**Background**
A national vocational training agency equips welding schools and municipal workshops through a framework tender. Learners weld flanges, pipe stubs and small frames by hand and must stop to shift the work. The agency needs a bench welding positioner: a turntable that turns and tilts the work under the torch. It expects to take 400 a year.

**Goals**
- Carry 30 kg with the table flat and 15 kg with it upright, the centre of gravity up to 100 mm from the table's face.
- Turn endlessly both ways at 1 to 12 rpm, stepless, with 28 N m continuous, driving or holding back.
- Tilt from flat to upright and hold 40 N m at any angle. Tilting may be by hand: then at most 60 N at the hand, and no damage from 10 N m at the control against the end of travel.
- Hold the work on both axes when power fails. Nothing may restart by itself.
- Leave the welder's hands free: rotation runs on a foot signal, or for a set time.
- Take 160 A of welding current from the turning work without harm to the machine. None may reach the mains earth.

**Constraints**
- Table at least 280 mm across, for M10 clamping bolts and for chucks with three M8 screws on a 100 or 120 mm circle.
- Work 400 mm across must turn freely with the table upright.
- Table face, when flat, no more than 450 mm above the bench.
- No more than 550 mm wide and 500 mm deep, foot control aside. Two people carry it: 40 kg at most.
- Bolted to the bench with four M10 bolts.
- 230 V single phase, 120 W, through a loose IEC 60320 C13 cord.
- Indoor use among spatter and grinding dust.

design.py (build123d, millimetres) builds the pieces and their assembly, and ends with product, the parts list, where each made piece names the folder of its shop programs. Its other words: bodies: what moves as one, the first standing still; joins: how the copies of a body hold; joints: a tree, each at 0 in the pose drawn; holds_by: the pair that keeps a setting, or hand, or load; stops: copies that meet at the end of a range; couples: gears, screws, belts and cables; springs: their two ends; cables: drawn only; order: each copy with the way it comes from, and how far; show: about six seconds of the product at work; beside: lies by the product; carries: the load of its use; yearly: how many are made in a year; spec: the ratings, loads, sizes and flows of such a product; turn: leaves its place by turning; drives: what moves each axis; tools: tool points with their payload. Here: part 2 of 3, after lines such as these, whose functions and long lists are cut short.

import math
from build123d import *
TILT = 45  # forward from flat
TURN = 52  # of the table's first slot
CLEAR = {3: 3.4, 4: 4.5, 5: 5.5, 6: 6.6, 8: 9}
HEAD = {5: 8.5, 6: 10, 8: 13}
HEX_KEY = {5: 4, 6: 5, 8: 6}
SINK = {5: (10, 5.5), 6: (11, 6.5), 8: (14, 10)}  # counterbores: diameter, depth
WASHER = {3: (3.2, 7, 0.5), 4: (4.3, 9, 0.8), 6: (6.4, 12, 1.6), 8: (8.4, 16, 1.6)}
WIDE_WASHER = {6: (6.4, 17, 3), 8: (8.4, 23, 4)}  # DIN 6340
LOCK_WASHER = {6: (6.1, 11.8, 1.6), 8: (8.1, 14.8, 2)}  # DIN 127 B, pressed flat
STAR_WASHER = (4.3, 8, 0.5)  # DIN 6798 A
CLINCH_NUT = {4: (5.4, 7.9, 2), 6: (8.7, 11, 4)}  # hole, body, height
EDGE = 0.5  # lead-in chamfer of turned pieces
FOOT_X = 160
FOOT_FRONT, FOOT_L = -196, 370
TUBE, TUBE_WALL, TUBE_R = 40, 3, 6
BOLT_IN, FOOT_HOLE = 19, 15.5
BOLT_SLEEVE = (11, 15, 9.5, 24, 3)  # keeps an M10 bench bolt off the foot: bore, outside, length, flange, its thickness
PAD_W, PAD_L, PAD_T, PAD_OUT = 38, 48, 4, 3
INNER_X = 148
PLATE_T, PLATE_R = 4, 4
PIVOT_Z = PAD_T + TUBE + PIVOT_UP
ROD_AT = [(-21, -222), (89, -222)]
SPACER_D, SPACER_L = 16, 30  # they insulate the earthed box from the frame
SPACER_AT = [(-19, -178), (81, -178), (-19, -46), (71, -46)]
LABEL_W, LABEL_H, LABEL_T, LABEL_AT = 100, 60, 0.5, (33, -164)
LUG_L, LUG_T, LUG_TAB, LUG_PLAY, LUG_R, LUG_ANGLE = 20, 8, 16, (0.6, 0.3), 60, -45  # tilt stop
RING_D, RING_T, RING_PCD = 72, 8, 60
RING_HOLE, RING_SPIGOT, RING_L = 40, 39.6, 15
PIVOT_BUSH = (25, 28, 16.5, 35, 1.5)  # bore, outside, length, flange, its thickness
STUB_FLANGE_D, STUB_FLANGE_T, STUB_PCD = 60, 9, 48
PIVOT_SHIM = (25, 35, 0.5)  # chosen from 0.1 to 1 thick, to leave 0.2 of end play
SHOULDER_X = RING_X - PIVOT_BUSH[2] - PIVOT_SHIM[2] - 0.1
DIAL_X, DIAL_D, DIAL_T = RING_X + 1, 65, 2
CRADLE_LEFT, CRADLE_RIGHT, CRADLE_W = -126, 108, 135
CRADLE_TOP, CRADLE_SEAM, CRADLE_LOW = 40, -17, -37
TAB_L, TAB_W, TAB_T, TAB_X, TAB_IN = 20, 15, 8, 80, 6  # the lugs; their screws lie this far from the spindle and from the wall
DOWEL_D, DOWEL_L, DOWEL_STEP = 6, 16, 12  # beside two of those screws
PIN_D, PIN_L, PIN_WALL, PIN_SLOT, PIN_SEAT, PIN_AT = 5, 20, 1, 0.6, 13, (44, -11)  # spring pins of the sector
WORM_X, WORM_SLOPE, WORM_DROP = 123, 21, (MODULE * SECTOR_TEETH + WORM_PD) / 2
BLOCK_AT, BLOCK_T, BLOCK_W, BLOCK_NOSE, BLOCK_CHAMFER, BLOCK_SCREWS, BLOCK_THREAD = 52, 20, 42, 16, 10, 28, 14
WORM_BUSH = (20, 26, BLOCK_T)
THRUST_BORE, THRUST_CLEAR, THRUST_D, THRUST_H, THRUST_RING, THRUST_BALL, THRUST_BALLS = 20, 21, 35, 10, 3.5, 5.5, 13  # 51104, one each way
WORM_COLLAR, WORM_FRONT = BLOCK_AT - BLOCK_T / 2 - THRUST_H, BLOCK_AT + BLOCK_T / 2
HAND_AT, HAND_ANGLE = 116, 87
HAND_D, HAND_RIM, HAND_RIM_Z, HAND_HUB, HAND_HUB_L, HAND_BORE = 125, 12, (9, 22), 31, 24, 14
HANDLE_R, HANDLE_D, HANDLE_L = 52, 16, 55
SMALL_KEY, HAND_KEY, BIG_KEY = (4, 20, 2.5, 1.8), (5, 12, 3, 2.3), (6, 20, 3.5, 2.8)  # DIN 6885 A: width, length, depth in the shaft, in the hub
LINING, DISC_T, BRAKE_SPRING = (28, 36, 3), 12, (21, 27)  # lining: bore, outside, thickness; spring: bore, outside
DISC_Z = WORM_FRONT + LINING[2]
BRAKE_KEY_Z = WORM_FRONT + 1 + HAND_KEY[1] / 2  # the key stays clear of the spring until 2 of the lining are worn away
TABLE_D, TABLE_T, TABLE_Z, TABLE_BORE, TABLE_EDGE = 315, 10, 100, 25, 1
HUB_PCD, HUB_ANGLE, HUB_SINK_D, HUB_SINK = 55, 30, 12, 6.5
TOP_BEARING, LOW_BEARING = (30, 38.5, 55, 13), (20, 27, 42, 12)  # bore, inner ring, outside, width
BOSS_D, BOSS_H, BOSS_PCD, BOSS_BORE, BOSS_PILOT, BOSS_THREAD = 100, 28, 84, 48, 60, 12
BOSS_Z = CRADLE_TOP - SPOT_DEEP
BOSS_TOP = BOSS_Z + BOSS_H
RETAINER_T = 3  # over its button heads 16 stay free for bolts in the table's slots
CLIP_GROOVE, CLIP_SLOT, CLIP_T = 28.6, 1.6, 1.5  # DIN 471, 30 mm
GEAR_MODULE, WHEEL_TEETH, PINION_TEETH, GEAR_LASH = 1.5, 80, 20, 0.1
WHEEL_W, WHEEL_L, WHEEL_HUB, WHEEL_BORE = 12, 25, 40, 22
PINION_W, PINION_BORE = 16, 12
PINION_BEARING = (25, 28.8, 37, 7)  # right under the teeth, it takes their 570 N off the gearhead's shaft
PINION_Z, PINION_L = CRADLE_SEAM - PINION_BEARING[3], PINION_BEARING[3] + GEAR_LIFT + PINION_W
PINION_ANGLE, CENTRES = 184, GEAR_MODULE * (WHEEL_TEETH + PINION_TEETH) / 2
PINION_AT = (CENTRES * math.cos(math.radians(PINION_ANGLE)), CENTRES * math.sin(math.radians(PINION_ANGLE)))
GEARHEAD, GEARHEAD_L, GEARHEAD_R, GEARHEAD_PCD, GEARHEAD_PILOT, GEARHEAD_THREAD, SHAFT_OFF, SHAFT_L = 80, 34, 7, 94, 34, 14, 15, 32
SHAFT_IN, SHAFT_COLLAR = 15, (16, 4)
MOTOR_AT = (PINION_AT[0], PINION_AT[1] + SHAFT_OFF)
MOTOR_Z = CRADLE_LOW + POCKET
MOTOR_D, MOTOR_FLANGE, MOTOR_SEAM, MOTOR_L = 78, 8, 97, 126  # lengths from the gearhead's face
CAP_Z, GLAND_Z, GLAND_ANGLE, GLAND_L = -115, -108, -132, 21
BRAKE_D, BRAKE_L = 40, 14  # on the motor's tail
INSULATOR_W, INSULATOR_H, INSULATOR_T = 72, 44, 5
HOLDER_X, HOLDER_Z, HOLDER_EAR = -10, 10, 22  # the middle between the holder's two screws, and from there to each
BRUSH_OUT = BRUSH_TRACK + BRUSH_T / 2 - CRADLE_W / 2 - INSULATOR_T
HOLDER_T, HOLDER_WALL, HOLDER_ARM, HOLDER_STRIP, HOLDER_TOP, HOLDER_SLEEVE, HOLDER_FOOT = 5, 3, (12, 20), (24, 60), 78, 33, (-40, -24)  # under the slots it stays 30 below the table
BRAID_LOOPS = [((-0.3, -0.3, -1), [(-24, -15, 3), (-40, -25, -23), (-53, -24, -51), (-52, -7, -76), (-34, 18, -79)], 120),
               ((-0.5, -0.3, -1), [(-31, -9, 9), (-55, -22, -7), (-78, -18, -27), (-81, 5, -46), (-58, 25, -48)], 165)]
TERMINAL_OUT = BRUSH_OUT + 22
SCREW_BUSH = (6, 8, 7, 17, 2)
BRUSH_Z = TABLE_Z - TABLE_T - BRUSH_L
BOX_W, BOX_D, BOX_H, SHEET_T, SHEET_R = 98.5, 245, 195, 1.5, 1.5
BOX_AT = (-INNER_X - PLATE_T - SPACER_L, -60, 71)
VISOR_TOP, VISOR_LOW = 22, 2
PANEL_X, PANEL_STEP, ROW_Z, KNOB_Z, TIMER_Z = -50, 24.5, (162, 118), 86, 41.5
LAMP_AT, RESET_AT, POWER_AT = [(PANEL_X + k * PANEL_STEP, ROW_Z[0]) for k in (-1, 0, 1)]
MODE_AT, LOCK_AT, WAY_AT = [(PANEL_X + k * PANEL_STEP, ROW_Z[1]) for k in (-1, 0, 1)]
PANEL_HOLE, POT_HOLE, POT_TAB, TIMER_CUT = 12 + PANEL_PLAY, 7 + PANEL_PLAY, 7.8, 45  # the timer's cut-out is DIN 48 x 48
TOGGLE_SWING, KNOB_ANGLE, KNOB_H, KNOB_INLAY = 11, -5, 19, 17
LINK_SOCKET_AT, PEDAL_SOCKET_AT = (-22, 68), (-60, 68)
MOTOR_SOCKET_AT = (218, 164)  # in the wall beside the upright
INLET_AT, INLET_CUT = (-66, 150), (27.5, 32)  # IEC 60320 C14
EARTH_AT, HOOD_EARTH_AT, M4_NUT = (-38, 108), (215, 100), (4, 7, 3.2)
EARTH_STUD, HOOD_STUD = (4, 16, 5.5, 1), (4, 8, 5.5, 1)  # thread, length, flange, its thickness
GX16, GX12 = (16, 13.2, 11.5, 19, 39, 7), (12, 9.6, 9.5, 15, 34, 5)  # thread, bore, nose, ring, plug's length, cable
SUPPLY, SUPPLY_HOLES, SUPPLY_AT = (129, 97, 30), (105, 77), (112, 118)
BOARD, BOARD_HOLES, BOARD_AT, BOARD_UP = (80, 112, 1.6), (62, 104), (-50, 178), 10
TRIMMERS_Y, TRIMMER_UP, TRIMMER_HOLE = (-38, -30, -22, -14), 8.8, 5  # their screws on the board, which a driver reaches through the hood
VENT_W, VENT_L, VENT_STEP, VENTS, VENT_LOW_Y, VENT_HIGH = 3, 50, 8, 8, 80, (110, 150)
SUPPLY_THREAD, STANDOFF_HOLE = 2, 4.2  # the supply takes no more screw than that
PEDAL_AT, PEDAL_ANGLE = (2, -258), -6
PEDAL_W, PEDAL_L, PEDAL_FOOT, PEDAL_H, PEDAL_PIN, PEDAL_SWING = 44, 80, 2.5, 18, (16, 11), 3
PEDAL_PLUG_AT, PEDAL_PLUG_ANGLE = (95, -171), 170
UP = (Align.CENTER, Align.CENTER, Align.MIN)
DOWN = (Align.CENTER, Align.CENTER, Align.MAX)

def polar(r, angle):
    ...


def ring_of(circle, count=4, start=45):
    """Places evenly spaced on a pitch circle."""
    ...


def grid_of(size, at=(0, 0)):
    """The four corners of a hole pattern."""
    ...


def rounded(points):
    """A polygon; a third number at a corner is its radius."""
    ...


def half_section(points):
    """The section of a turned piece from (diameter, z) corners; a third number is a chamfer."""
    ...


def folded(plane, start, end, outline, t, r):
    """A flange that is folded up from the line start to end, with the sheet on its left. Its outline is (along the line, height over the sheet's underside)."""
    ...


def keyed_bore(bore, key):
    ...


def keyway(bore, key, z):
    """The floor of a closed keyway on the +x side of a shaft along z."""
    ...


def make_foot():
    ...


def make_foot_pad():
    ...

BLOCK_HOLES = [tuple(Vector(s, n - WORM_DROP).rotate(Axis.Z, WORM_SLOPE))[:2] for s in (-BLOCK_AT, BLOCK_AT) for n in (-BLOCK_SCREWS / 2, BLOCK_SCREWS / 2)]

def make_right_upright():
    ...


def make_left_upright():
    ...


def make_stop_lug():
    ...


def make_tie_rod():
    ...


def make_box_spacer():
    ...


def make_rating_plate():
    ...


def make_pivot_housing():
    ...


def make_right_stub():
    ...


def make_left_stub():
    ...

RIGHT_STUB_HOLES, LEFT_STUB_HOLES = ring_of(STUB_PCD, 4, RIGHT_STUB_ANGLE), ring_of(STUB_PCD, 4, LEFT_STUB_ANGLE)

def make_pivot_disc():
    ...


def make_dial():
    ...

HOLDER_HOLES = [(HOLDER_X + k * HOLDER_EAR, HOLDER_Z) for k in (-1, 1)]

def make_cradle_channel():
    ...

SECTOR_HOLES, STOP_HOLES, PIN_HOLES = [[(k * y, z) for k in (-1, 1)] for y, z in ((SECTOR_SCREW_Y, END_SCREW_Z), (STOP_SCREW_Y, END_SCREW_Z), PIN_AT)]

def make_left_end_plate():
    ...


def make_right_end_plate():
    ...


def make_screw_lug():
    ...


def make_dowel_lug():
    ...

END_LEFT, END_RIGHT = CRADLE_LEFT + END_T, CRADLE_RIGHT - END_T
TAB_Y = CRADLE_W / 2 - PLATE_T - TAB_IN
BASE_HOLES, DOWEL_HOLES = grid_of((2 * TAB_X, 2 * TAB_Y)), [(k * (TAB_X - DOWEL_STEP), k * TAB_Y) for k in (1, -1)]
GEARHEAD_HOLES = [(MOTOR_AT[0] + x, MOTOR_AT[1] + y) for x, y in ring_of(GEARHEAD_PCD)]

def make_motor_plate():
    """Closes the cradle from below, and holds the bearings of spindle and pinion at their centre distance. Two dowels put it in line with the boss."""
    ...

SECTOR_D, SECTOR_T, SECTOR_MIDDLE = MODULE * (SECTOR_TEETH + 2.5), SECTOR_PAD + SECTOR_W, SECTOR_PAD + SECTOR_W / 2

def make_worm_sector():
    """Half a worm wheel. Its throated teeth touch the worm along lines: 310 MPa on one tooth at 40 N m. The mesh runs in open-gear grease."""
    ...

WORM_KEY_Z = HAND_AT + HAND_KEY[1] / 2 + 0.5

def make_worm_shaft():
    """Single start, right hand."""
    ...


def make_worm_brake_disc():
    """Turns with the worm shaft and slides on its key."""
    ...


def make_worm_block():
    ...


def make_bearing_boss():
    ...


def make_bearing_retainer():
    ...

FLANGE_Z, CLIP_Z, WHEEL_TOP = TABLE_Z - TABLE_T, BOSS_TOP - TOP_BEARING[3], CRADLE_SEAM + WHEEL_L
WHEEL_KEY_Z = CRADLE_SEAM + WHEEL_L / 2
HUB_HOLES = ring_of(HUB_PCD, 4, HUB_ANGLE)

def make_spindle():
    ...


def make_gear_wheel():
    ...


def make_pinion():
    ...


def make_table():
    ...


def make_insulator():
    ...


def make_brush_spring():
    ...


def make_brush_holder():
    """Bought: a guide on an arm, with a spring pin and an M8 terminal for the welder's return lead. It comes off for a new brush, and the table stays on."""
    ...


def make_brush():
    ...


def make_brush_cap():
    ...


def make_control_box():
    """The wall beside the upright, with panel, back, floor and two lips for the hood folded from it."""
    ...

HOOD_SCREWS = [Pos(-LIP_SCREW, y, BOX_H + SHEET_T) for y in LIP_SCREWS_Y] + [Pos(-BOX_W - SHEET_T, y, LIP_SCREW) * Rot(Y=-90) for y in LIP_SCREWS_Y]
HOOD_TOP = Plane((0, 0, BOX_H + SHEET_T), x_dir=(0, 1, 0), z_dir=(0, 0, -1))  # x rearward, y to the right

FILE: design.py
def make_box_hood():
    """Top and outer side in one, drawn forward over the panel as a visor."""
    bend, length, high = SHEET_R + SHEET_T, BOX_D + VISOR_TOP, BOX_H + SHEET_T
    edge = bend - BOX_W - SHEET_T
    with BuildPart() as hood:
        extrude(HOOD_TOP * rounded([(-VISOR_TOP, edge), (BOX_D, edge), (BOX_D, 0, 1), (-VISOR_TOP, 0, 2)]), amount=SHEET_T, dir=(0, 0, -1))
        add(folded(HOOD_TOP, (-VISOR_TOP, edge), (BOX_D, edge), [(0, bend), (length, bend), (length, high, 1), (VISOR_TOP - VISOR_LOW, high, 1)], SHEET_T, SHEET_R))
        with Locations(HOOD_SCREWS):
            Hole(CLEAR[4] / 2 + 0.25, SHEET_T)
        with BuildSketch(Plane.YZ.offset(-BOX_W)):
            with Locations(VENT_HIGH):
                with GridLocations(VENT_STEP, 0, VENTS, 1):
                    SlotOverall(VENT_L, VENT_W, rotation=90)
            with Locations([(BOARD_AT[1] + y, BOARD_UP + BOARD[2] + TRIMMER_UP) for y in TRIMMERS_Y]):
                Circle(TRIMMER_HOLE / 2)
        extrude(amount=-SHEET_T, mode=Mode.SUBTRACT)
    return hood.part


def make_speed_board():
    with BuildPart() as board:
        with BuildSketch():
            Rectangle(*BOARD[:2])
            with Locations(grid_of(BOARD_HOLES)):
                Circle(3.2 / 2, mode=Mode.SUBTRACT)
        extrude(amount=BOARD[2])
    return board.part


# ================================================================ Standard parts

def make_cap_screw(d, length):
    with BuildPart() as screw:
        revolve(half_section([(0, -length), (d, -length, 0.6), (d, 0), (HEAD[d], 0), (HEAD[d], d, d / 10), (0, d)]), Axis.Z)
        with BuildSketch(Plane.XY.offset(d)):
            RegularPolygon(HEX_KEY[d] / 2, 6, major_radius=False)
        extrude(amount=-0.55 * d, mode=Mode.SUBTRACT)
    return screw.part


def make_button_screw(d, length):
    with BuildPart() as screw:
        revolve(half_section([(0, -length), (d, -length, 0.6), (d, 0), (1.75 * d, 0), (1.75 * d, 0.1 * d), (1.4 * d, 0.38 * d), (d, 0.55 * d), (0, 0.55 * d)]), Axis.Z)
        with BuildSketch(Plane.XY.offset(0.55 * d)):
            RegularPolygon(d / 3, 6, major_radius=False)
        extrude(amount=-0.35 * d, mode=Mode.SUBTRACT)
    return screw.part


def make_pan_screw(d, length):
    head, high = {3: (5.6, 2.4), 4: (8, 3.1)}[d]
    with BuildPart() as screw:
        revolve(half_section([(0, -length), (d, -length, 0.4), (d, 0), (head, 0), (head, 0.45 * high), (0.6 * head, high), (0, high)]), Axis.Z)
        with BuildSketch(Plane.XY.offset(high)):
            Rectangle(0.5 * head, 0.2 * d)
            Rectangle(0.2 * d, 0.5 * head)
        extrude(amount=-0.6 * high, mode=Mode.SUBTRACT)
    return screw.part


def make_dowel(d, length):
    with BuildPart() as dowel:
        revolve(half_section([(0, 0), (d, 0, 0.6), (d, length, 0.6), (0, length)]), Axis.Z)
    return dowel.part


def make_thrust_washer(bore):
    """A ring of the thrust bearing, with its groove upward."""
    with BuildPart() as washer:
        revolve(half_section([(bore, 0, 0.3), (THRUST_D, 0, 0.3), (THRUST_D, THRUST_RING), (bore, THRUST_RING)]), Axis.Z)
        with Locations((0, 0, THRUST_H / 2 + 0.1)):
            Torus((THRUST_BORE + THRUST_D) / 4, THRUST_BALL / 2 + 0.12, mode=Mode.SUBTRACT)
    return washer.part


def make_thrust_balls():
    """In their cage, which turns with the shaft"""
    circle = (THRUST_BORE + THRUST_D) / 2
    with BuildPart() as balls:
        Cylinder((circle + THRUST_BALL + 1) / 2, 2)
        Hole((circle - THRUST_BALL - 1) / 2)
        with PolarLocations(circle / 2, THRUST_BALLS):
            Sphere(THRUST_BALL / 2)
    return balls.part


def make_ring(bore, outside, length):
    """A washer, a shim, a bush, a clinch standoff, a brake lining, a coil spring's outline, or a bearing's ring without its balls and seals"""
    with BuildPart() as ring:
        revolve(half_section([(bore, 0), (outside, 0), (outside, length), (bore, length)]), Axis.Z)
    return ring.part


def make_lock_washer(bore, outside, t):
    with BuildPart() as washer:
        add(make_ring(bore, outside, t))
        with Locations((outside / 2, 0, t / 2)):
            Box(outside / 2, 0.5, 4 * t, rotation=(30, 0, 0), mode=Mode.SUBTRACT)
    return washer.part


def make_star_washer(bore, outside, t):
    with BuildPart() as washer:
        add(make_ring(bore, outside, t))
        with PolarLocations(outside / 2, 11):
            Box(1.8, 0.5, 2, mode=Mode.SUBTRACT)
    return washer.part


def make_weld_stud(d, length, flange, t):
    with BuildPart() as stud:
        revolve(half_section([(0, 0), (flange, 0), (flange, t, 0.25), (d - 0.46, t), (d - 0.46, 2), (d, 2), (d, length, 0.42), (0, length)]), Axis.Z)
    return stud.part


def make_pin(d, length):
    with BuildPart() as pin:
        revolve(half_section([(0, 0), (d, 0), (d, length, 0.5), (0, length)]), Axis.Z)
    return pin.part


def make_spring_pin():
    """As it sits; it is sold up to 0.6 larger than its drilled hole."""
    with BuildPart() as pin:
        with Locations((0, 0, -PIN_L / 2)):
            Cylinder(PIN_D / 2, PIN_L)
            chamfer(pin.edges().filter_by(GeomType.CIRCLE), PIN_WALL, PIN_WALL / 2)
            Cylinder(PIN_D / 2 - PIN_WALL, PIN_L, mode=Mode.SUBTRACT)
        with Locations((0, -PIN_D / 2, -PIN_L / 2)):
            Box(PIN_SLOT, PIN_D, PIN_L, mode=Mode.SUBTRACT)
    return pin.part


def make_nut(d, flats, high):
    with BuildPart() as nut:
        with BuildSketch():
            RegularPolygon(flats / 2, 6, major_radius=False)
        extrude(amount=high)
        revolve(half_section([(d, 0), (1.16 * flats, 0), (1.16 * flats, high - 0.05 * flats), (flats, high), (d, high)]), Axis.Z, mode=Mode.INTERSECT)
    return nut.part


def make_clinch_nut(d):
    hole, body, high = CLINCH_NUT[d]
    with BuildPart() as nut:
        revolve(half_section([(d, -0.9), (hole, -0.9), (hole, 0), (body, 0), (body, high), (d, high)]), Axis.Z)
    return nut.part


def make_flanged_bush(bore, outside, length, flange, t):
    """As it sits; a bearing bush is sold larger than its H7 seat."""
    with BuildPart() as bush:
        revolve(half_section([(bore, t - length), (outside, t - length, 0.4), (outside, 0), (flange, 0), (flange, t), (bore, t, 0.3)]), Axis.Z)
    return bush.part


def make_key(width, length, *_):
    """DIN 6885 A"""
    with BuildPart() as key:
        with BuildSketch():
            SlotOverall(length, width)
        extrude(amount=width)
        chamfer(key.edges().group_by(Axis.Z)[0] + key.edges().group_by(Axis.Z)[-1], 0.2)
    return key.part


def make_circlip():
    inner = CLIP_GROOVE / 2
    with BuildPart() as ring:
        with BuildSketch():
            with Locations((0, 0.7)):
                Circle(inner + 2.8)
            with Locations((0, -0.6 * inner)):
                Rectangle(12.2, inner, align=(Align.CENTER, Align.MAX))
            Circle(inner + 5, mode=Mode.INTERSECT)
            Circle(inner, mode=Mode.SUBTRACT)
            Rectangle(4.2, 2 * inner, align=(Align.CENTER, Align.MAX), mode=Mode.SUBTRACT)
            with Locations((-4.1, -inner - 2.5), (4.1, -inner - 2.5)):
                Circle(1, mode=Mode.SUBTRACT)
        extrude(amount=CLIP_T)
    return ring.part


def make_cable_lug(hole, palm, t, length, tube):
    """The wire leaves along +x."""
    with BuildPart() as lug:
        with BuildSketch():
            Circle(palm / 2)
            Rectangle(palm, 0.8 * tube, align=(Align.MIN, Align.CENTER))
            Circle(hole / 2, mode=Mode.SUBTRACT)
        extrude(amount=t)
        with BuildSketch(Plane.YZ.offset(0.9 * palm)):
            with Locations((0, tube / 2 + 0.05)):
                Circle(tube / 2)
                Circle(0.39 * tube, mode=Mode.SUBTRACT)
        extrude(amount=length - 1.4 * palm)
    return lug.part


# ================================================================ Bought units

def make_handwheel():
    r = HAND_D / 2
    with BuildPart() as wheel:
        revolve(Plane.XZ * rounded([(r - HAND_RIM, HAND_RIM_Z[0], 3), (r, HAND_RIM_Z[0], 1.5), (r, HAND_RIM_Z[1], 2), (r - HAND_RIM, HAND_RIM_Z[1], 3)]), Axis.Z)
        revolve(Plane.XZ * rounded([(0, 0), (HAND_HUB / 2, 0, 2), (HAND_HUB / 2, HAND_HUB_L, 2), (0, HAND_HUB_L)]), Axis.Z)
        for angle in (0, 120, 240):
            for at, z, wide, high in ((HAND_HUB / 2 - 5, 10, 18, 13), (r - HAND_RIM + 3, 15.5, 13, 10)):
                with BuildSketch(Plane((*polar(at, angle), 0), x_dir=(*polar(1, angle + 90), 0), z_dir=(*polar(1, angle), 0))):
                    with Locations((0, z)):
                        RectangleRounded(wide, high, 2.5)
            loft()
        with Locations((HANDLE_R, 0, HAND_RIM_Z[0] + 0.5)):
            Cylinder(9, HAND_RIM_Z[1] - HAND_RIM_Z[0], align=UP)
            Cylinder(8 / 2, HAND_RIM_Z[1], align=UP, mode=Mode.SUBTRACT)
        extrude(keyed_bore(HAND_BORE, HAND_KEY), amount=HAND_HUB_L, mode=Mode.SUBTRACT)
    return wheel.part


def make_handle():
    with BuildPart() as handle:
        revolve(half_section([(0, -12), (8, -12, 0.6), (8, 0), (HANDLE_D - 3, 0), (HANDLE_D - 1, 8), (HANDLE_D, HANDLE_L, 2), (0, HANDLE_L)]), Axis.Z)
        with BuildSketch(Plane.XY.offset(HANDLE_L)):
            RegularPolygon(HEX_KEY[6] / 2, 6, major_radius=False)
        extrude(amount=-5, mode=Mode.SUBTRACT)
    return handle.part


def make_gearhead():
    """With the motor's square flange; its face has four threads, and the output shaft stands off the middle."""
    with BuildPart() as head:
        with BuildSketch():
            RectangleRounded(GEARHEAD, GEARHEAD, GEARHEAD_R)
        extrude(amount=-GEARHEAD_L - MOTOR_FLANGE)
        with Locations(ring_of(GEARHEAD_PCD)):
            Hole(5 / 2, GEARHEAD_THREAD)
        with Locations((0, -SHAFT_OFF)):
            Cylinder(GEARHEAD_PILOT / 2 - 0.02, 3, align=UP)
            Cylinder(PINION_BORE / 2 + 0.02, 2 * SHAFT_IN, mode=Mode.SUBTRACT)
            with Locations((0, 0, -SHAFT_IN)):
                Cylinder(SHAFT_COLLAR[0] / 2 + 0.5, SHAFT_COLLAR[1] + 0.05, align=UP, mode=Mode.SUBTRACT)
    return head.part


def make_gearhead_shaft():
    d, (collar, thick) = PINION_BORE - 0.02, SHAFT_COLLAR
    with BuildPart() as shaft:
        revolve(half_section([(0, -SHAFT_IN), (collar, -SHAFT_IN), (collar, thick - SHAFT_IN), (d, thick - SHAFT_IN), (d, SHAFT_L, EDGE), (0, SHAFT_L)]), Axis.Z)
        extrude(keyway(PINION_BORE, SMALL_KEY, SHAFT_L / 2), amount=SMALL_KEY[0], mode=Mode.SUBTRACT)
    return shaft.part


def make_motor_can():
    with BuildPart() as can:
        with Locations((0, 0, -MOTOR_SEAM)):
            Cylinder(MOTOR_D / 2, MOTOR_SEAM - GEARHEAD_L - MOTOR_FLANGE, align=UP)
    return can.part


def radial(angle, z):
    """A place on the motor's side, z pointing out."""
    return Rot(Z=angle) * Pos(MOTOR_D / 2, 0, z) * Rot(Y=90)


def make_motor_end_cap():
    with BuildPart() as cap:
        revolve(Plane.XZ * rounded([(0, -MOTOR_SEAM), (0, -MOTOR_L), (MOTOR_D / 2, -MOTOR_L, 2), (MOTOR_D / 2, -MOTOR_SEAM)]), Axis.Z)
        with Locations((0, 0, -MOTOR_L)):
            with PolarLocations(MOTOR_D / 2, 2, -90):  # seats of the tie screws
                Box(22, 13, 8, mode=Mode.SUBTRACT)
        with Locations(radial(0, CAP_Z), radial(180, CAP_Z)):
            Hole(14 / 2, 5)
        with Locations(radial(GLAND_ANGLE, GLAND_Z)):
            Hole(12 / 2, 6)
    return cap.part


def make_motor_brake():
    """Springs close it and its coil opens it; its two leads join the motor's inside the end cap."""
    with BuildPart() as brake:
        revolve(half_section([(0, -MOTOR_L), (BRAKE_D, -MOTOR_L), (BRAKE_D, -MOTOR_L - BRAKE_L, 1), (0, -MOTOR_L - BRAKE_L)]), Axis.Z)
    return brake.part


def make_motor_brush_cap():
    with BuildPart() as cap:
        revolve(half_section([(0, -5), (14, -5), (14, -0.3, 0.5), (0, -0.3)]), Axis.Z)
        Box(10, 1.5, 4, mode=Mode.SUBTRACT)
    return cap.part


def make_motor_gland():
    with BuildPart() as gland:
        revolve(Plane.XZ * rounded([(3.3, -6), (6, -6), (6, 9), (7.3, 9), (7.3, GLAND_L - 2, 3), (3.3, GLAND_L - 2)]), Axis.Z)
        for z, high in ((0, 3.5), (7, 6)):
            with BuildSketch(Plane.XY.offset(z)):
                RegularPolygon(8, 6, major_radius=False)
                Circle(3.3, mode=Mode.SUBTRACT)
            extrude(amount=high)
    return gland.part


# Panel parts: the panel's face is z = 0 and they look to +z
TOGGLE_CASE, TOGGLE_PIVOT, TAG_L = (19, 29, 20), 4, 8
TOGGLE_TAGS = [(x, y) for x in (-5.25, 5.25) for y in (-9.5, 0, 9.5)]
TOGGLE_WASHER = (12.2, 18, 0.5)
BUTTON_DEEP, BUTTON_TAGS, BUTTON_TRAVEL = 20, [(-3, 0), (3, 0)], 2


def make_toggle():
    with BuildPart() as toggle:
        with Locations((0, 0, -SHEET_T)):
            Box(*TOGGLE_CASE, align=DOWN)
            with Locations([(x, y, -TOGGLE_CASE[2]) for x, y in TOGGLE_TAGS]):
                Box(6.3, 0.8, TAG_L, align=DOWN)
        revolve(half_section([(0, -SHEET_T), (12, -SHEET_T), (12, 7, 0.8), (8.1, 7), (8.1, 0), (0, 0)]), Axis.Z)
    return toggle.part


def make_toggle_lever():
    with BuildPart() as lever:
        Sphere(4)
        Cone(2, 2.7, 15.5, align=UP)
        with Locations((0, 0, 15.5)):
            Sphere(2.9)
    return lever.part


def make_button_body(bezel):
    """Of a push button or the pilot lamp."""
    with BuildPart() as body:
        revolve(half_section([(0, -BUTTON_DEEP), (11.8, -BUTTON_DEEP), (11.8, -10), (12, -10), (12, 0), (bezel, 0), (bezel, 5.5, 1), (bezel - 5, 5.5), (bezel - 5, 1), (0, 1)]), Axis.Z)
        with Locations([(x, y, -BUTTON_DEEP) for x, y in BUTTON_TAGS]):
            Box(0.5, 2.8, 6, align=DOWN)
    return body.part


def make_button_cap(d, low, high):
    with BuildPart() as cap:
        revolve(Plane.XZ * rounded([(0, low), (d / 2, low), (d / 2, high, 1.2), (0, high)]), Axis.Z)
    return cap.part


POT_TAGS = [(x, 15, -5) for x in (5, 0, -5)]  # anticlockwise end, wiper, clockwise end: the knob turns right for faster


def make_potentiometer():
    with BuildPart() as pot:
        revolve(half_section([(0, -11), (17, -11, 0.6), (17, -SHEET_T), (7, -SHEET_T), (7, 5), (6.1, 5), (6.1, -3), (0, -3)]), Axis.Z)
        with Locations([(x, y / 2, z) for x, y, z in POT_TAGS]):
            Box(2, POT_TAGS[0][1], 0.5)
        with Locations((0, -POT_TAB, -SHEET_T)):
            Box(2.4, 0.9, SHEET_T, align=UP)
    return pot.part


def make_knob():
    with BuildPart() as knob:
        with BuildSketch(Plane.XY.offset(1)):
            Circle(12)
            with PolarLocations(15.8, 7, 360 / 14):
                Circle(5, mode=Mode.SUBTRACT)
        extrude(amount=KNOB_H - 1)
        revolve(half_section([(0, 1), (27, 1), (27, 3), (22, 5), (0, 5)]), Axis.Z)
        revolve(half_section([(0, 1), (15, 1), (15, 5.5), (6, 5.5), (6, 13.5), (0, 13.5)]), Axis.Z, mode=Mode.SUBTRACT)
        with Locations((0, 0, KNOB_H)):
            Hole(KNOB_INLAY / 2, 0.5)
    return knob.part


TIMER_DEEP, TIMER_FACE = 100, 48
TIMER_TAGS = [(x, y, -TIMER_DEEP) for y in (-12, 12) for x in (-13.5, -4.5, 4.5, 13.5)]


def make_timer():
    with BuildPart() as timer:
        with BuildSketch():
            RectangleRounded(TIMER_FACE, TIMER_FACE, 1.5)
        extrude(amount=7)
        Box(TIMER_CUT - 0.4, TIMER_CUT - 0.4, TIMER_DEEP - 20, align=DOWN)
        Box(40, 40, TIMER_DEEP - 2, align=DOWN)  # the socket, with eight screw terminals
        with Locations(TIMER_TAGS):
            Cylinder(3, 2, align=UP)
        with Locations((0, 12, 7)):
            Box(36, 14, 1, align=DOWN, mode=Mode.SUBTRACT)
        with Locations((0, -9, 7)):
            Box(38, 19, 2, align=UP)
            with GridLocations(6.5, 0, 5, 1):  # thumbwheels, each with two keys
                with Locations((0, 0, 2)):
                    Box(3.5, 6, 1, align=DOWN, mode=Mode.SUBTRACT)
                with GridLocations(0, 13, 1, 2):
                    Box(3.5, 3, 3.5, align=UP)
    return timer.part


def make_timer_display():
    with BuildPart() as display:
        with Locations((0, 12, 7)):
            Box(36, 14, 1, align=DOWN)
    return display.part


def make_timer_cover():
    with BuildPart() as cover:
        with BuildSketch():
            RectangleRounded(TIMER_FACE + 2.6, TIMER_FACE + 2.6, 2.5)
        extrude(amount=12.5)
        with BuildSketch():
            RectangleRounded(TIMER_FACE, TIMER_FACE, 1.5)
        extrude(amount=11.2, mode=Mode.SUBTRACT)
        with Locations([(TIMER_FACE / 2 + 1.3, k * (TIMER_FACE / 2 - 4), 10.5) for k in (-1, 1)]):  # the lid's hinges
            Cylinder(1.25, 4, rotation=(90, 0, 0))
        with Locations((-TIMER_FACE / 2 - 1.3, 4.5 - TIMER_FACE / 2, 11.75)):  # its finger tab
            Box(2.4, 5, 1.5)
        with BuildSketch(Plane.XY.offset(8)):  # the seam between frame and lid
            RectangleRounded(TIMER_FACE + 2.8, TIMER_FACE + 2.8, 2.6)
            RectangleRounded(TIMER_FACE + 2, TIMER_FACE + 2, 2.2, mode=Mode.SUBTRACT)
        extrude(amount=0.3, mode=Mode.SUBTRACT)
    return cover.part


def make_timer_clip():
    with BuildPart() as clip:
        with BuildSketch(Plane.XY.offset(-SHEET_T)):
            RectangleRounded(TIMER_FACE + 2, TIMER_FACE + 8, 2)
            Rectangle(TIMER_CUT - 0.4, TIMER_CUT - 0.4, mode=Mode.SUBTRACT)
        extrude(amount=-12)
    return clip.part


SOCKET_DEEP, SOCKET_TAGS = 12, {GX12[0]: ring_of(5.4, 2, 180), GX16[0]: ring_of(7)}


def make_socket(thread, bore, nose, ring, *_):
    front = nose - SHEET_T
    with BuildPart() as socket:
        revolve(half_section([(0, -8), (thread, -8), (thread, -4), (ring, -4), (ring, -SHEET_T), (thread, -SHEET_T), (thread, front, 0.4), (bore, front), (bore, -0.5), (0, -0.5)]), Axis.Z)
        with Locations([(x, y, -SOCKET_DEEP) for x, y in SOCKET_TAGS[thread]]):
            Cylinder(0.75, SOCKET_DEEP + front - 2, align=UP)
    return socket.part


def make_plug(thread, bore, nose, ring, length, cable):
    """Shell, knurled ring and cable clamp; its insert's face is z = 0."""
    body, front = ring - 2, nose - 1
    with BuildPart() as plug:
        revolve(half_section([(thread, 4), (ring, 4, 0.4), (ring, front + 3, 0.6), (body, front + 3), (body, length - 11), (cable + 4, length - 8), (cable + 4, length), (cable, length), (cable, front), (thread, front)]), Axis.Z)
        with Locations((0, 0, length / 2 + 1)):
            Torus(body / 2, 0.3, mode=Mode.SUBTRACT)
        with Locations((0, 0, 4)):
            with PolarLocations(ring / 2, 24):
                Box(0.6, 0.7, front - 2, align=UP, mode=Mode.SUBTRACT)
        with Locations([(k * (cable / 2 + 2.3), 0, length - 3.5) for k in (-1, 1)]):
            Box(3.4, 5, 5)
            Cylinder(1.4, 7.4, rotation=(90, 0, 0))
    return plug.part


def make_plug_insert(thread, bore, nose, *_):
    with BuildPart() as insert:
        with BuildSketch():
            Circle(bore / 2 - 0.1)
            with Locations(SOCKET_TAGS[thread]):
                Circle(0.8, mode=Mode.SUBTRACT)
        extrude(amount=nose - 1)
    return insert.part


INLET_DEEP, INLET_TAGS = 32, [(-7, 3), (7, 3), (0, 7)]


def make_inlet():
    with BuildPart() as inlet:
        with BuildSketch():
            RectangleRounded(31, 36, 2)
        extrude(amount=3)
        with BuildSketch():
            RectangleRounded(INLET_CUT[0] - 0.4, INLET_CUT[1] - 0.4, 2.3)
        extrude(amount=TAG_L - INLET_DEEP)
        with BuildSketch(Plane.XY.offset(3)):
            Polygon((-12.3, -3.3), (12.3, -3.3), (12.3, 8.3), (7.3, 13.3), (-7.3, 13.3), (-12.3, 8.3), align=None)
        extrude(amount=-16.5, mode=Mode.SUBTRACT)
        with Locations([(x, y, -14) for x, y in INLET_TAGS]):
            Box(2, 4, 15.5, align=UP)
            Box(0.8, 6.3, INLET_DEEP - 14, align=DOWN)
        for k in (-1, 1):  # snaps behind the panel
            with BuildSketch(Plane.XZ):
                Polygon((k * (INLET_CUT[0] / 2 - 0.5), -SHEET_T - 0.1), (k * (INLET_CUT[0] / 2 + 0.6), -SHEET_T - 0.1), (k * (INLET_CUT[0] / 2 - 0.5), -SHEET_T - 7), align=None)
            extrude(amount=4, both=True)
        with BuildSketch(Plane.XY.offset(3)):  # fuse drawer
            with Locations((0, -10.2)):
                Rectangle(24, 8)
                Rectangle(23, 7, mode=Mode.SUBTRACT)
        extrude(amount=-1.5, mode=Mode.SUBTRACT)
    return inlet.part


SUPPLY_STEP = 17
SUPPLY_TAGS = [(SUPPLY[0] / 2 - SUPPLY_STEP / 2, 9.5 * k - 41, SUPPLY[2] - 10.5) for k in range(7)]  # L, N, earth, two minus, two plus


def make_power_supply():
    with BuildPart() as supply:
        with Locations((-SUPPLY_STEP / 2, 0)):
            Box(SUPPLY[0] - SUPPLY_STEP, *SUPPLY[1:], align=UP)
        Box(*SUPPLY[:2], 3, align=UP)
        with Locations([(x - 1, y) for x, y, z in SUPPLY_TAGS]):
            Box(SUPPLY_STEP - 2, 9.5, SUPPLY[2] - 13, align=UP)
        with Locations(SUPPLY_TAGS):
            Cylinder(3.3, 2.5, align=DOWN)
        with Locations((-SUPPLY_STEP / 2, 0, SUPPLY[2])):
            with GridLocations(8, 0, 12, 1):
                Box(3, 76, 2, mode=Mode.SUBTRACT)
        with Locations(grid_of(SUPPLY_HOLES)):
            Cylinder(3 / 2, SUPPLY_THREAD + 1, align=UP, mode=Mode.SUBTRACT)
    return supply.part


def make_pedal_base():
    with BuildPart() as base:
        with BuildSketch(Plane.XY.offset(PEDAL_FOOT)):
            with Locations((0, 1.5)):
                RectangleRounded(PEDAL_W - 3.4, PEDAL_L - 5, 1)
        extrude(amount=PEDAL_H - PEDAL_FOOT - 6)
        with Locations(grid_of((PEDAL_W - 13, PEDAL_L - 22), (0, -1))):
            Cylinder(4.5, PEDAL_FOOT, align=UP)
        with Locations(Pos(0, *PEDAL_PIN) * Rot(Y=90)):
            Cylinder(1.5, PEDAL_W + 1)
            with Locations((0, 0, PEDAL_W / 2 + 1), (0, 0, -PEDAL_W / 2 - 1)):
                Cylinder(2.8, 1.6)
    return base.part


def make_pedal_treadle():
    with BuildPart() as treadle:
        extrude(Plane.YZ * rounded([(-PEDAL_L / 2, 11), (PEDAL_L / 2, 5.5), (PEDAL_L / 2, PEDAL_H, 1), (-PEDAL_L / 2, PEDAL_H, 1)]), amount=PEDAL_W / 2, both=True)
        with Locations((0, 1.5, PEDAL_H - 1.5)):
            Box(PEDAL_W - 3, PEDAL_L, PEDAL_H, align=DOWN, mode=Mode.SUBTRACT)
        with Locations((0, -PEDAL_L / 5, PEDAL_H)):
            with GridLocations(0, 3, 1, 15):
                Box(PEDAL_W - 5, 2, 1.2, align=UP)
        with Locations(Pos(0, *PEDAL_PIN) * Rot(Y=90)):
            Cylinder(1.55, PEDAL_W, mode=Mode.SUBTRACT)
    return treadle.part


# ================================================================ Places

FLIP, SIDEWAYS = Rot(X=180), Plane.YZ.location
PIVOT = Pos(Z=PIVOT_Z)
RIGHT, LEFT = PIVOT * Pos(X=INNER_X) * SIDEWAYS, PIVOT * Pos(X=-INNER_X) * SIDEWAYS
CRADLE = PIVOT * Rot(X=TILT)
TABLE = CRADLE * Rot(Z=TURN)
WORM = PIVOT * Pos(X=WORM_X) * Rot(X=WORM_SLOPE) * Pos(Z=-WORM_DROP) * Rot(X=-90)
SHAFT = WORM * Rot(Z=HAND_ANGLE)
MOTOR = CRADLE * Pos(*MOTOR_AT, MOTOR_Z)
PINION = CRADLE * Pos(*PINION_AT, MOTOR_Z) * Rot(Z=PINION_ANGLE + 180 + (PINION_ANGLE - TURN) * WHEEL_TEETH / PINION_TEETH + 180 / PINION_TEETH)
HOLDER = CRADLE * Pos(HOLDER_X, CRADLE_W / 2 + INSULATOR_T)
TERMINAL = HOLDER * Pos(0, TERMINAL_OUT, sum(HOLDER_FOOT) / 2) * Rot(X=-90)
BOX = Pos(*BOX_AT)
KNOB = BOX * Pos(PANEL_X, 0, KNOB_Z) * Rot(X=90)
TIMER = BOX * Pos(PANEL_X, 0, TIMER_Z) * Rot(X=90)
POWER = BOX * Plane((-SHEET_T, *SUPPLY_AT), x_dir=(0, 1, 0), z_dir=(-1, 0, 0)).location
CARD = BOX * Pos(*BOARD_AT, BOARD_UP)
PEDAL = Pos(*PEDAL_AT) * Rot(Z=PEDAL_ANGLE)
PEDAL_PLUG = Pos(*PEDAL_PLUG_AT, GX12[3] / 2) * Rot(Z=PEDAL_PLUG_ANGLE) * Rot(Y=90)
BIG_LUG, SMALL_LUG = (8.4, 16, 2.4, 39, 10.6), (4.3, 8.5, 0.8, 22, 4)


def across(x):
    """On the tilt axis, turned with the cradle, z to the right."""
    return CRADLE * Pos(X=x) * SIDEWAYS


def panel(at):
    return BOX * Pos(at[0], 0, at[1]) * Rot(X=90)


def back(at):
    return BOX * Pos(at[0], BOX_D, at[1]) * Rot(X=-90) * Rot(Z=180)


MOTOR_SOCKET, PEDAL_SOCKET, LINK_SOCKET = BOX * Pos(0, *MOTOR_SOCKET_AT) * SIDEWAYS, back(PEDAL_SOCKET_AT), back(LINK_SOCKET_AT)
MOTOR_PLUG, LINK_PLUG = MOTOR_SOCKET * Pos(Z=-0.5), LINK_SOCKET * Pos(Z=-0.5)
EARTH, HOOD_EARTH = back(EARTH_AT) * FLIP * Pos(Z=SHEET_T), BOX * Pos(-BOX_W, *HOOD_EARTH_AT) * SIDEWAYS
TOGGLES = [panel(at) for at in (POWER_AT, MODE_AT, WAY_AT)]
EARTH_STEP = SMALL_LUG[2] + STAR_WASHER[2] + M4_NUT[2]  # each earth wire lies under a nut of its own
EARTH_LUGS = [EARTH * Pos(Z=EARTH_STUD[3] + k * EARTH_STEP) * Rot(Z=turn) for k, turn in enumerate((-90, 90, 0))] + [HOOD_EARTH * Pos(Z=HOOD_STUD[3]) * Rot(Z=180)]
BRAID_LUGS = [TERMINAL * Pos(Z=k * BIG_LUG[2]) * Rot(Z=turn) for k, (*_, turn) in enumerate(BRAID_LOOPS)]
OUTSIDE_SCREWS = [RIGHT * Pos(*at, PLATE_T) for at in ROD_AT + BLOCK_HOLES] + [LEFT * Pos(*at, -PLATE_T) * FLIP for at in ROD_AT]
DIAL_SCREWS = [across(DIAL_X + DIAL_T), across(-DIAL_X - DIAL_T) * FLIP]
HOLDER_SCREWS = [HOLDER * Pos(k * HOLDER_EAR, HOLDER_T + SCREW_BUSH[4], HOLDER_Z) * Rot(X=-90) for k in (-1, 1)]
BOX_SCREWS = [LEFT * Pos(*at, -PLATE_T - SPACER_L - SHEET_T) * FLIP for at in SPACER_AT]
SUPPLY_SCREWS = [POWER * Pos(*hole, -SHEET_T) * FLIP for hole in grid_of(SUPPLY_HOLES)]
HAND_SCREW = SHAFT * Pos(Z=HAND_AT + HAND_HUB_L + WIDE_WASHER[6][2])
SPINDLE_SCREW = TABLE * Pos(Z=CRADLE_SEAM - LOW_BEARING[3] - WIDE_WASHER[8][2]) * FLIP
SEAT, LOCKED = WASHER[8][2], {d: Pos(Z=size[2]) for d, size in LOCK_WASHER.items()}

if __name__ == "__main__":
    foot, pad, rod, spacer, housing, block = make_foot(), make_foot_pad(), make_tie_rod(), make_box_spacer(), make_pivot_housing(), make_worm_block()
    pivot_bush, screw_bush, bolt_sleeve = make_flanged_bush(*PIVOT_BUSH), make_flanged_bush(*SCREW_BUSH), make_flanged_bush(*BOLT_SLEEVE)
    m5x16, m6x12, m6x16, m6x20, m6x25, m8x8, m8x20, m8x25 = [make_cap_screw(*size) for size in ((5, 16), (6, 12), (6, 16), (6, 20), (6, 25), (8, 8), (8, 20), (8, 25))]
    m3x4, m3x6, m4x6 = [make_pan_screw(*size) for size in ((3, 4), (3, 6), (4, 6))]
    washer3, washer6, washer8, wide6, pivot_shim, worm_bush = [make_ring(*size) for size in (WASHER[3], WASHER[6], WASHER[8], WIDE_WASHER[6], PIVOT_SHIM, WORM_BUSH)]
    lock6, lock8 = [make_lock_washer(*size) for size in LOCK_WASHER.values()]
    star4, stub_screw, retainer_screw = make_star_washer(*STAR_WASHER), make_button_screw(6, 16), make_button_screw(6, 12)
    spring_pin, dowel, clinch4, clinch6 = make_spring_pin(), make_dowel(DOWEL_D, DOWEL_L), make_clinch_nut(4), make_clinch_nut(6)
    screw_lug, dowel_lug, pedal_screw = make_screw_lug(), make_dowel_lug(), make_pin(3.6, 1.4)
    block_washer, thrust_balls, shaft_washer = make_thrust_washer(THRUST_CLEAR), make_thrust_balls(), make_thrust_washer(THRUST_BORE)
    toggle, lever, panel_nut, earth_nut = make_toggle(), make_toggle_lever(), make_nut(12, 14, 2), make_nut(*M4_NUT)
    brush_cap, standoff, small_socket = make_motor_brush_cap(), make_ring(3, STANDOFF_HOLE, BOARD_UP), make_socket(*GX12)
    big_lug, small_lug = make_cable_lug(*BIG_LUG), make_cable_lug(*SMALL_LUG)
    small_plug, small_insert, toggle_washer = make_plug(*GX12), make_plug_insert(*GX12), make_ring(*TOGGLE_WASHER)
    blocks = [WORM * Pos(Z=-BLOCK_AT - BLOCK_T / 2), WORM * FLIP * Pos(Z=-BLOCK_AT - BLOCK_T / 2)]
    housings = [RIGHT * Pos(Z=PLATE_T), LEFT * Pos(Z=-PLATE_T) * Rot(Y=180)]
    assembly = Compound(children=[
        *[Pos(k * FOOT_X, FOOT_FRONT + FOOT_L / 2, PAD_T + TUBE / 2) * foot for k in (1, -1)],  # Foot
        *[Pos(k * FOOT_X, FOOT_FRONT + FOOT_L / 2) * Rot(Z=turn) * Pos(Y=BOLT_IN - FOOT_L / 2) * pad for k in (1, -1) for turn in (0, 180)],  # Foot pad
        *[Pos(k * FOOT_X, FOOT_FRONT + FOOT_L / 2, PAD_T + TUBE_WALL) * Rot(Z=turn) * Pos(Y=BOLT_IN - FOOT_L / 2) * bolt_sleeve for k in (1, -1) for turn in (0, 180)],  # Bolt sleeve
        RIGHT * make_right_upright(),  # Right upright-1
        LEFT * make_left_upright(),  # Left upright-1
        LEFT * Rot(Z=LUG_ANGLE) * Pos(X=LUG_R - LUG_T / 2) * SIDEWAYS * make_stop_lug(),  # Stop lug-1
        RIGHT * Pos(*LABEL_AT, PLATE_T) * make_rating_plate(),  # Rating plate-1
        *[RIGHT * Pos(*at, -INNER_X) * rod for at in ROD_AT],  # Tie rod
        *[at * housing for at in housings],  # Pivot housing
        *[at * Pos(Z=RING_T - RING_L) * FLIP * pivot_bush for at in housings],  # Pivot bush
        *[at * Pos(*hole, -PLATE_T) * FLIP * m6x12 for at in housings for hole in ring_of(RING_PCD)],  # Housing screw
        *[at * washer8 for at in OUTSIDE_SCREWS],  # Frame washer
        *[at * Pos(Z=SEAT) * lock8 for at in OUTSIDE_SCREWS],  # Frame lock washer

        *[at * Pos(Z=SEAT) * LOCKED[8] * m8x20 for at in OUTSIDE_SCREWS],  # Frame screw
        *[at * block for at in blocks],  # Worm block
        *[at * worm_bush for at in blocks],  # Worm bush
        *[at * Pos(Z=BLOCK_T) * block_washer for at in blocks],  # Thrust housing washer
        *[at * Pos(Z=BLOCK_T + THRUST_H / 2) * thrust_balls for at in blocks],  # Thrust balls
        *[at * Pos(Z=BLOCK_T + THRUST_H) * FLIP * shaft_washer for at in blocks],  # Thrust shaft washer
        SHAFT * make_worm_shaft(),  # Worm shaft-1
        SHAFT * Pos(WORM_BUSH[0] / 2 - HAND_KEY[2], 0, BRAKE_KEY_Z) * Rot(Y=90) * make_key(*HAND_KEY),  # Worm brake key-1
        SHAFT * Pos(Z=WORM_FRONT) * make_ring(*LINING),  # Worm brake lining-1
        SHAFT * Pos(Z=DISC_Z) * make_worm_brake_disc(),  # Worm brake disc-1
        SHAFT * Pos(Z=DISC_Z + DISC_T) * make_ring(*BRAKE_SPRING, HAND_AT - DISC_Z - DISC_T),  # Worm brake spring-1
        SHAFT * Pos(HAND_BORE / 2 - HAND_KEY[2], 0, WORM_KEY_Z) * Rot(Y=90) * make_key(*HAND_KEY),  # Handwheel key-1
        SHAFT * Pos(Z=HAND_AT) * make_handwheel(),  # Handwheel-1
        SHAFT * Pos(HANDLE_R, 0, HAND_AT + HAND_RIM_Z[1] + 0.5) * make_handle(),  # Crank handle-1
        SHAFT * Pos(Z=HAND_AT + HAND_HUB_L) * wide6,  # Handwheel washer-1
        HAND_SCREW * lock6,  # Handwheel lock washer-1
        HAND_SCREW * LOCKED[6] * m6x12,  # Handwheel screw-1
        CRADLE * make_cradle_channel(),  # Cradle channel-1
        across(CRADLE_LEFT) * make_left_end_plate(),  # Left end plate-1
        across(END_RIGHT) * make_right_end_plate(),  # Right end plate-1
        *[CRADLE * Rot(Z=turn) * Pos(-TAB_X, TAB_Y, CRADLE_SEAM) * screw_lug for turn in (0, 180)],  # Screw lug
        *[CRADLE * Rot(Z=turn) * Pos(TAB_X, TAB_Y, CRADLE_SEAM) * dowel_lug for turn in (0, 180)],  # Dowel lug
        *[CRADLE * Pos(*hole, CRADLE_SEAM + TAB_T - DOWEL_L) * dowel for hole in DOWEL_HOLES],  # Plate dowel
        across(CRADLE_RIGHT) * make_right_stub(),  # Right stub-1
        across(CRADLE_LEFT) * FLIP * make_left_stub(),  # Left stub-1
        *[across(x) * Pos(*hole) * FLIP * stub_screw for x, holes in ((END_RIGHT, RIGHT_STUB_HOLES), (CRADLE_LEFT - STUB_FLANGE_T, LEFT_STUB_HOLES)) for hole in holes],  # Stub screw
        *[at * pivot_shim for at in (across(SHOULDER_X), across(-SHOULDER_X) * FLIP)],  # Pivot shim
        across(DIAL_X) * make_dial(),  # Dial-1
        across(-DIAL_X) * FLIP * make_pivot_disc(),  # Pivot disc-1
        *[at * lock8 for at in DIAL_SCREWS],  # Dial lock washer
        *[at * LOCKED[8] * m8x20 for at in DIAL_SCREWS],  # Dial screw
        across(CRADLE_RIGHT) * make_worm_sector(),  # Worm sector-1
        *[across(END_RIGHT) * Pos(*hole, PIN_L) * spring_pin for hole in PIN_HOLES],  # Sector pin
        *[across(CRADLE_RIGHT) * Pos(*hole, SECTOR_T - SINK[8][1]) * m8x25 for hole in SECTOR_HOLES],  # Sector screw
        CRADLE * make_motor_plate(),  # Motor plate-1
        *[CRADLE * Pos(*hole, CRADLE_LOW + SINK[6][1]) * FLIP * m6x20 for hole in BASE_HOLES],  # Plate screw
        *[across(CRADLE_LEFT) * Pos(*hole) * FLIP * m8x8 for hole in STOP_HOLES],  # Stop screw
        CRADLE * Pos(Z=BOSS_Z) * make_bearing_boss(),  # Bearing boss-1
        *[CRADLE * Pos(*hole, CRADLE_TOP - PLATE_T) * FLIP * m6x12 for hole in ring_of(BOSS_PCD)],  # Boss screw
        CRADLE * Pos(Z=BOSS_TOP) * make_bearing_retainer(),  # Bearing retainer-1
        *[CRADLE * Pos(*hole, BOSS_TOP + RETAINER_T) * retainer_screw for hole in ring_of(BOSS_PCD)],  # Retainer screw
        CRADLE * Pos(Z=CLIP_Z) * make_ring(TOP_BEARING[1] + 0.1, *TOP_BEARING[2:]),  # Top bearing outer ring-1
        TABLE * Pos(Z=CLIP_Z) * make_ring(*TOP_BEARING[:2], TOP_BEARING[3]),  # Top bearing inner ring-1
        CRADLE * Pos(Z=CRADLE_SEAM - LOW_BEARING[3]) * make_ring(LOW_BEARING[1] + 0.1, *LOW_BEARING[2:]),  # Low bearing outer ring-1
        TABLE * Pos(Z=CRADLE_SEAM - LOW_BEARING[3]) * make_ring(*LOW_BEARING[:2], LOW_BEARING[3]),  # Low bearing inner ring-1
        TABLE * make_spindle(),  # Spindle-1
        TABLE * Pos(Z=CLIP_Z - CLIP_T) * make_circlip(),  # Circlip-1
        TABLE * Pos(WHEEL_BORE / 2 - BIG_KEY[2], 0, WHEEL_KEY_Z) * Rot(Y=90) * make_key(*BIG_KEY),  # Wheel key-1
        TABLE * Pos(Z=CRADLE_SEAM) * make_gear_wheel(),  # Gear wheel-1
        TABLE * Pos(Z=CRADLE_SEAM - LOW_BEARING[3]) * FLIP * make_ring(*WIDE_WASHER[8]),  # Spindle washer-1
        SPINDLE_SCREW * lock8,  # Spindle lock washer-1
        SPINDLE_SCREW * LOCKED[8] * m8x20,  # Spindle screw-1
        TABLE * Pos(Z=TABLE_Z) * make_table(),  # Table-1
        *[TABLE * Pos(*hole, TABLE_Z - HUB_SINK) * m6x12 for hole in HUB_HOLES],  # Table screw
        MOTOR * make_gearhead(),  # Gearhead-1
        MOTOR * make_motor_can(),  # Motor can-1
        MOTOR * make_motor_end_cap(),  # Motor end cap-1
        MOTOR * make_motor_brake(),  # Motor brake-1
        *[MOTOR * radial(angle, CAP_Z) * brush_cap for angle in (0, 180)],  # Motor brush cap
        MOTOR * radial(GLAND_ANGLE, GLAND_Z) * make_motor_gland(),  # Motor gland-1
        PINION * make_gearhead_shaft(),  # Gearhead shaft-1
        PINION * Pos(PINION_BORE / 2 - SMALL_KEY[2], 0, SHAFT_L / 2) * Rot(Y=90) * make_key(*SMALL_KEY),  # Pinion key-1
        PINION * Pos(Z=PINION_Z - MOTOR_Z) * make_pinion(),  # Pinion-1
        CRADLE * Pos(*PINION_AT, PINION_Z) * make_ring(PINION_BEARING[1] + 0.1, *PINION_BEARING[2:]),  # Pinion bearing outer ring-1
        PINION * Pos(Z=PINION_Z - MOTOR_Z) * make_ring(*PINION_BEARING[:2], PINION_BEARING[3]),  # Pinion bearing inner ring-1
        *[CRADLE * Pos(*hole, CRADLE_SEAM - SINK[5][1]) * m5x16 for hole in GEARHEAD_HOLES],  # Motor screw
        *[CRADLE * Pos(x, CRADLE_W / 2 - PLATE_T, z) * Rot(X=90) * clinch6 for x, z in HOLDER_HOLES],  # Holder nut
        HOLDER * Pos(Z=HOLDER_Z) * Rot(X=90) * make_insulator(),  # Insulator-1
        HOLDER * make_brush_holder(),  # Brush holder-1
        *[at * Pos(Z=-SCREW_BUSH[4]) * screw_bush for at in HOLDER_SCREWS],  # Insulating bush
        *[at * wide6 for at in HOLDER_SCREWS],  # Holder washer
        *[at * Pos(Z=WIDE_WASHER[6][2]) * lock6 for at in HOLDER_SCREWS],  # Holder lock washer
        *[at * Pos(Z=WIDE_WASHER[6][2]) * LOCKED[6] * m6x25 for at in HOLDER_SCREWS],  # Holder screw
        HOLDER * Pos(0, BRUSH_OUT, HOLDER_FOOT[1]) * make_brush_spring(),  # Brush spring-1
        HOLDER * Pos(0, BRUSH_OUT, BRUSH_Z) * make_brush(),  # Brush-1
        HOLDER * Pos(0, BRUSH_OUT, BRUSH_Z) * make_brush_cap(),  # Brush cap-1
        *[at * big_lug for at in BRAID_LUGS],  # Braid lug
        TERMINAL * Pos(Z=2 * BIG_LUG[2]) * washer8,  # Terminal washer-1
        TERMINAL * Pos(Z=2 * BIG_LUG[2] + SEAT) * lock8,  # Terminal lock washer-1
        TERMINAL * Pos(Z=2 * BIG_LUG[2] + SEAT) * LOCKED[8] * m8x20,  # Terminal screw-1
        *[LEFT * Pos(*at, -PLATE_T - SPACER_L) * spacer for at in SPACER_AT],  # Box spacer
        *[LEFT * Pos(*at) * washer6 for at in SPACER_AT],  # Spacer washer
        *[LEFT * Pos(*at, WASHER[6][2]) * m6x16 for at in SPACER_AT],  # Spacer screw
        *[at * washer6 for at in BOX_SCREWS],  # Box washer
        *[at * Pos(Z=WASHER[6][2]) * m6x16 for at in BOX_SCREWS],  # Box screw
        BOX * make_control_box(),  # Control box-1
        BOX * make_box_hood(),  # Box hood-1
        *[BOX * at * Pos(Z=-2 * SHEET_T) * FLIP * clinch4 for at in HOOD_SCREWS],  # Clinch nut
        *[BOX * at * m4x6 for at in HOOD_SCREWS],  # Hood screw
        *[at * toggle for at in TOGGLES],  # Toggle
        *[at * Pos(Z=TOGGLE_PIVOT) * Rot(X=-TOGGLE_SWING) * lever for at in TOGGLES],  # Toggle lever
        *[at * toggle_washer for at in TOGGLES],  # Toggle washer
        *[at * panel_nut for at in [at * Pos(Z=TOGGLE_WASHER[2]) for at in TOGGLES] + [panel(at) * Pos(Z=-SHEET_T) * FLIP for at in (LAMP_AT, RESET_AT, LOCK_AT)] + [PEDAL_SOCKET, LINK_SOCKET]],  # Panel nut
        panel(LAMP_AT) * make_button_body(15.5),  # Pilot lamp-1
        panel(LAMP_AT) * make_button_cap(10.5, 1, 9),  # Pilot lens-1
        panel(RESET_AT) * make_button_body(16.6),  # Reset switch-1
        panel(RESET_AT) * make_button_cap(11.5, 1 + BUTTON_TRAVEL, 10),  # Reset button-1
        panel(LOCK_AT) * make_button_body(16.6),  # Lock switch-1
        panel(LOCK_AT) * make_button_cap(11.5, 1 + BUTTON_TRAVEL, 10),  # Lock button-1
        KNOB * make_potentiometer(),  # Potentiometer-1
        KNOB * Pos(Z=-3) * make_pin(6, 16.5),  # Potentiometer shaft-1
        KNOB * make_nut(7, 10, 2),  # Potentiometer nut-1
        KNOB * Rot(Z=KNOB_ANGLE) * make_knob(),  # Speed knob-1
        KNOB * Pos(Z=KNOB_H - 0.5) * make_pin(KNOB_INLAY, 0.7),  # Knob inlay-1
        TIMER * make_timer(),  # Timer-1
        TIMER * make_timer_display(),  # Timer display-1
        TIMER * make_timer_cover(),  # Timer cover-1
        TIMER * make_timer_clip(),  # Timer clip-1
        POWER * make_power_supply(),  # Power supply-1
        *[at * washer3 for at in SUPPLY_SCREWS],  # Supply washer
        *[at * Pos(Z=WASHER[3][2]) * m3x4 for at in SUPPLY_SCREWS],  # Supply screw
        *[CARD * Pos(*hole, -BOARD_UP) * standoff for hole in grid_of(BOARD_HOLES)],  # Board standoff
        CARD * make_speed_board(),  # Speed board-1
        *[CARD * Pos(*hole, BOARD[2]) * m3x6 for hole in grid_of(BOARD_HOLES)],  # Board screw
        back(INLET_AT) * make_inlet(),  # Mains inlet-1
        EARTH * make_weld_stud(*EARTH_STUD),  # Earth stud-1
        HOOD_EARTH * make_weld_stud(*HOOD_STUD),  # Hood stud-1
        *[at * Pos(Z=SMALL_LUG[2]) * star4 for at in EARTH_LUGS],  # Earth washer
        *[at * Pos(Z=SMALL_LUG[2] + STAR_WASHER[2]) * earth_nut for at in EARTH_LUGS],  # Earth nut
        *[at * small_lug for at in EARTH_LUGS],  # Earth lug
        MOTOR_SOCKET * make_socket(*GX16),  # Motor socket-1
        MOTOR_SOCKET * make_nut(16, 19, 2.5),  # Motor socket nut-1
        *[at * small_socket for at in (PEDAL_SOCKET, LINK_SOCKET)],  # Signal socket
        MOTOR_PLUG * make_plug(*GX16),  # Motor plug-1
        MOTOR_PLUG * make_plug_insert(*GX16),  # Motor plug insert-1
        PEDAL * make_pedal_base(),  # Pedal base-1
        PEDAL * make_pedal_treadle(),  # Pedal treadle-1
        *[PEDAL * Pos(0, *PEDAL_PIN) * Rot(Y=turn) * Pos(Z=PEDAL_W / 2 + 1.8) * pedal_screw for turn in (90, -90)],  # Pedal screw
        *[at * small_plug for at in (PEDAL_PLUG, LINK_PLUG)],  # Signal plug
        *[at * small_insert for at in (PEDAL_PLUG, LINK_PLUG)],  # Signal plug insert
    ])


# ================================================================ Product

def point(place, *at):
    return [round(v, 3) for v in (place * Pos(*at)).position]


def way(place, *along):
    return [round(v, 5) for v in (place * Pos(*along)).position - place.position]


def copies(name, *numbers):
    return [f"{name}-{n}" for n in numbers]


def made(name, material, finish):
    return {name: {"folder": name.lower().replace(" ", "_"), "material": material, "finish": finish}}


def thread(male, d, pitch, start, end):
    return {"male": male, "d": d, "pitch": pitch, "from": list(start), "to": list(end)}


def unit(bought, material, finish, grams, *threads):
    return {"bought": bought, "material": material, "finish": finish, "grams": grams} | ({"threads": list(threads)} if threads else {})


def black(size):
    return {"bought": f"ISO4762 {size}", "finish": "blackened steel"}


PAINT, BLACKENED = "black paint", "blackened steel"
GEAR_MOTOR = "DC gear motor 24 V 60 W, 1750 rpm at full load, 80 mm frame, gearbox 36:1, 8 N m, with spring-applied brake 0.3 N m 24 V 5 W"
THRUST_51104, SEALED_6805 = "thrust ball bearing 51104, 20 x 35 x 10", "ball bearing 6805-2RS C3, 25 x 37 x 7"
TOGGLE = "toggle switch E-TEN 1321, two poles, on-on, 15 A 250 V"
TIME_RELAY = "digital time relay DH48S, 24 V DC, with socket"
RESET, LOCK = "panel push button 12 mm, momentary, 3 A, green", "panel push button 12 mm, latching, normally closed, 3 A, red"
LAMP, POT = "pilot lamp XD12 with plastic bezel, LED, 24 V DC, red", "potentiometer WH148, 10k linear, knurled shaft 6 mm"
CONTROL_KNOB, FOOT_SWITCH = "control knob for shaft 6 mm knurled, 24 x 18, skirt 27", "foot switch, momentary, 5 A 250 V, 44 x 80"
BIG_PLUG, SMALL_PLUG = "GX aviation plug GX16-4, 4 contacts, 5 A", "GX aviation plug GX12-2, 2 contacts, 5 A"
SEALED_6006, EARTH_BRUSH = "ball bearing 6006-2RS, 30 x 55 x 13", "copper-graphite brush 25 x 32 x 60, 200 A, with braids and cap"

PIECES = {
    **made("Foot", "mild steel S235", PAINT), **made("Foot pad", "phenolic laminate", "#c8862a plastic"), **made("Stop lug", "mild steel S235", PAINT),
    **made("Right upright", "structural steel S355", PAINT), **made("Left upright", "structural steel S355", PAINT),
    **made("Rating plate", "aluminium 5052-H32", "#5a5a5a paint"), **made("Tie rod", "free-cutting steel 11SMnPb30", BLACKENED),
    **made("Pivot housing", "free-cutting steel 11SMnPb30", BLACKENED), **made("Worm block", "steel C45", BLACKENED), **made("Worm shaft", "steel C45", BLACKENED), **made("Worm brake disc", "steel C45", BLACKENED),
    **made("Cradle channel", "mild steel S235", PAINT), **made("Left end plate", "mild steel S235", PAINT), **made("Right end plate", "mild steel S235", PAINT),
    **made("Screw lug", "mild steel S235", PAINT), **made("Dowel lug", "mild steel S235", PAINT),
    **made("Right stub", "steel C45", BLACKENED), **made("Left stub", "steel C45", BLACKENED), **made("Motor plate", "mild steel S235", PAINT),
    **made("Dial", "aluminium 5052-H32", "anodised aluminium"), **made("Pivot disc", "aluminium 5052-H32", PAINT), **made("Worm sector", "ductile iron", BLACKENED),
    **made("Bearing boss", "free-cutting steel 11SMnPb30", BLACKENED), **made("Bearing retainer", "mild steel S235", BLACKENED), **made("Spindle", "steel C45", BLACKENED),
    **made("Gear wheel", "steel C45", "steel"), **made("Pinion", "steel C45", "steel"), **made("Table", "mild steel S235", BLACKENED),
    **made("Insulator", "phenolic laminate", "#c8862a plastic"), **made("Brush spring", "stainless steel 304", "stainless steel"),
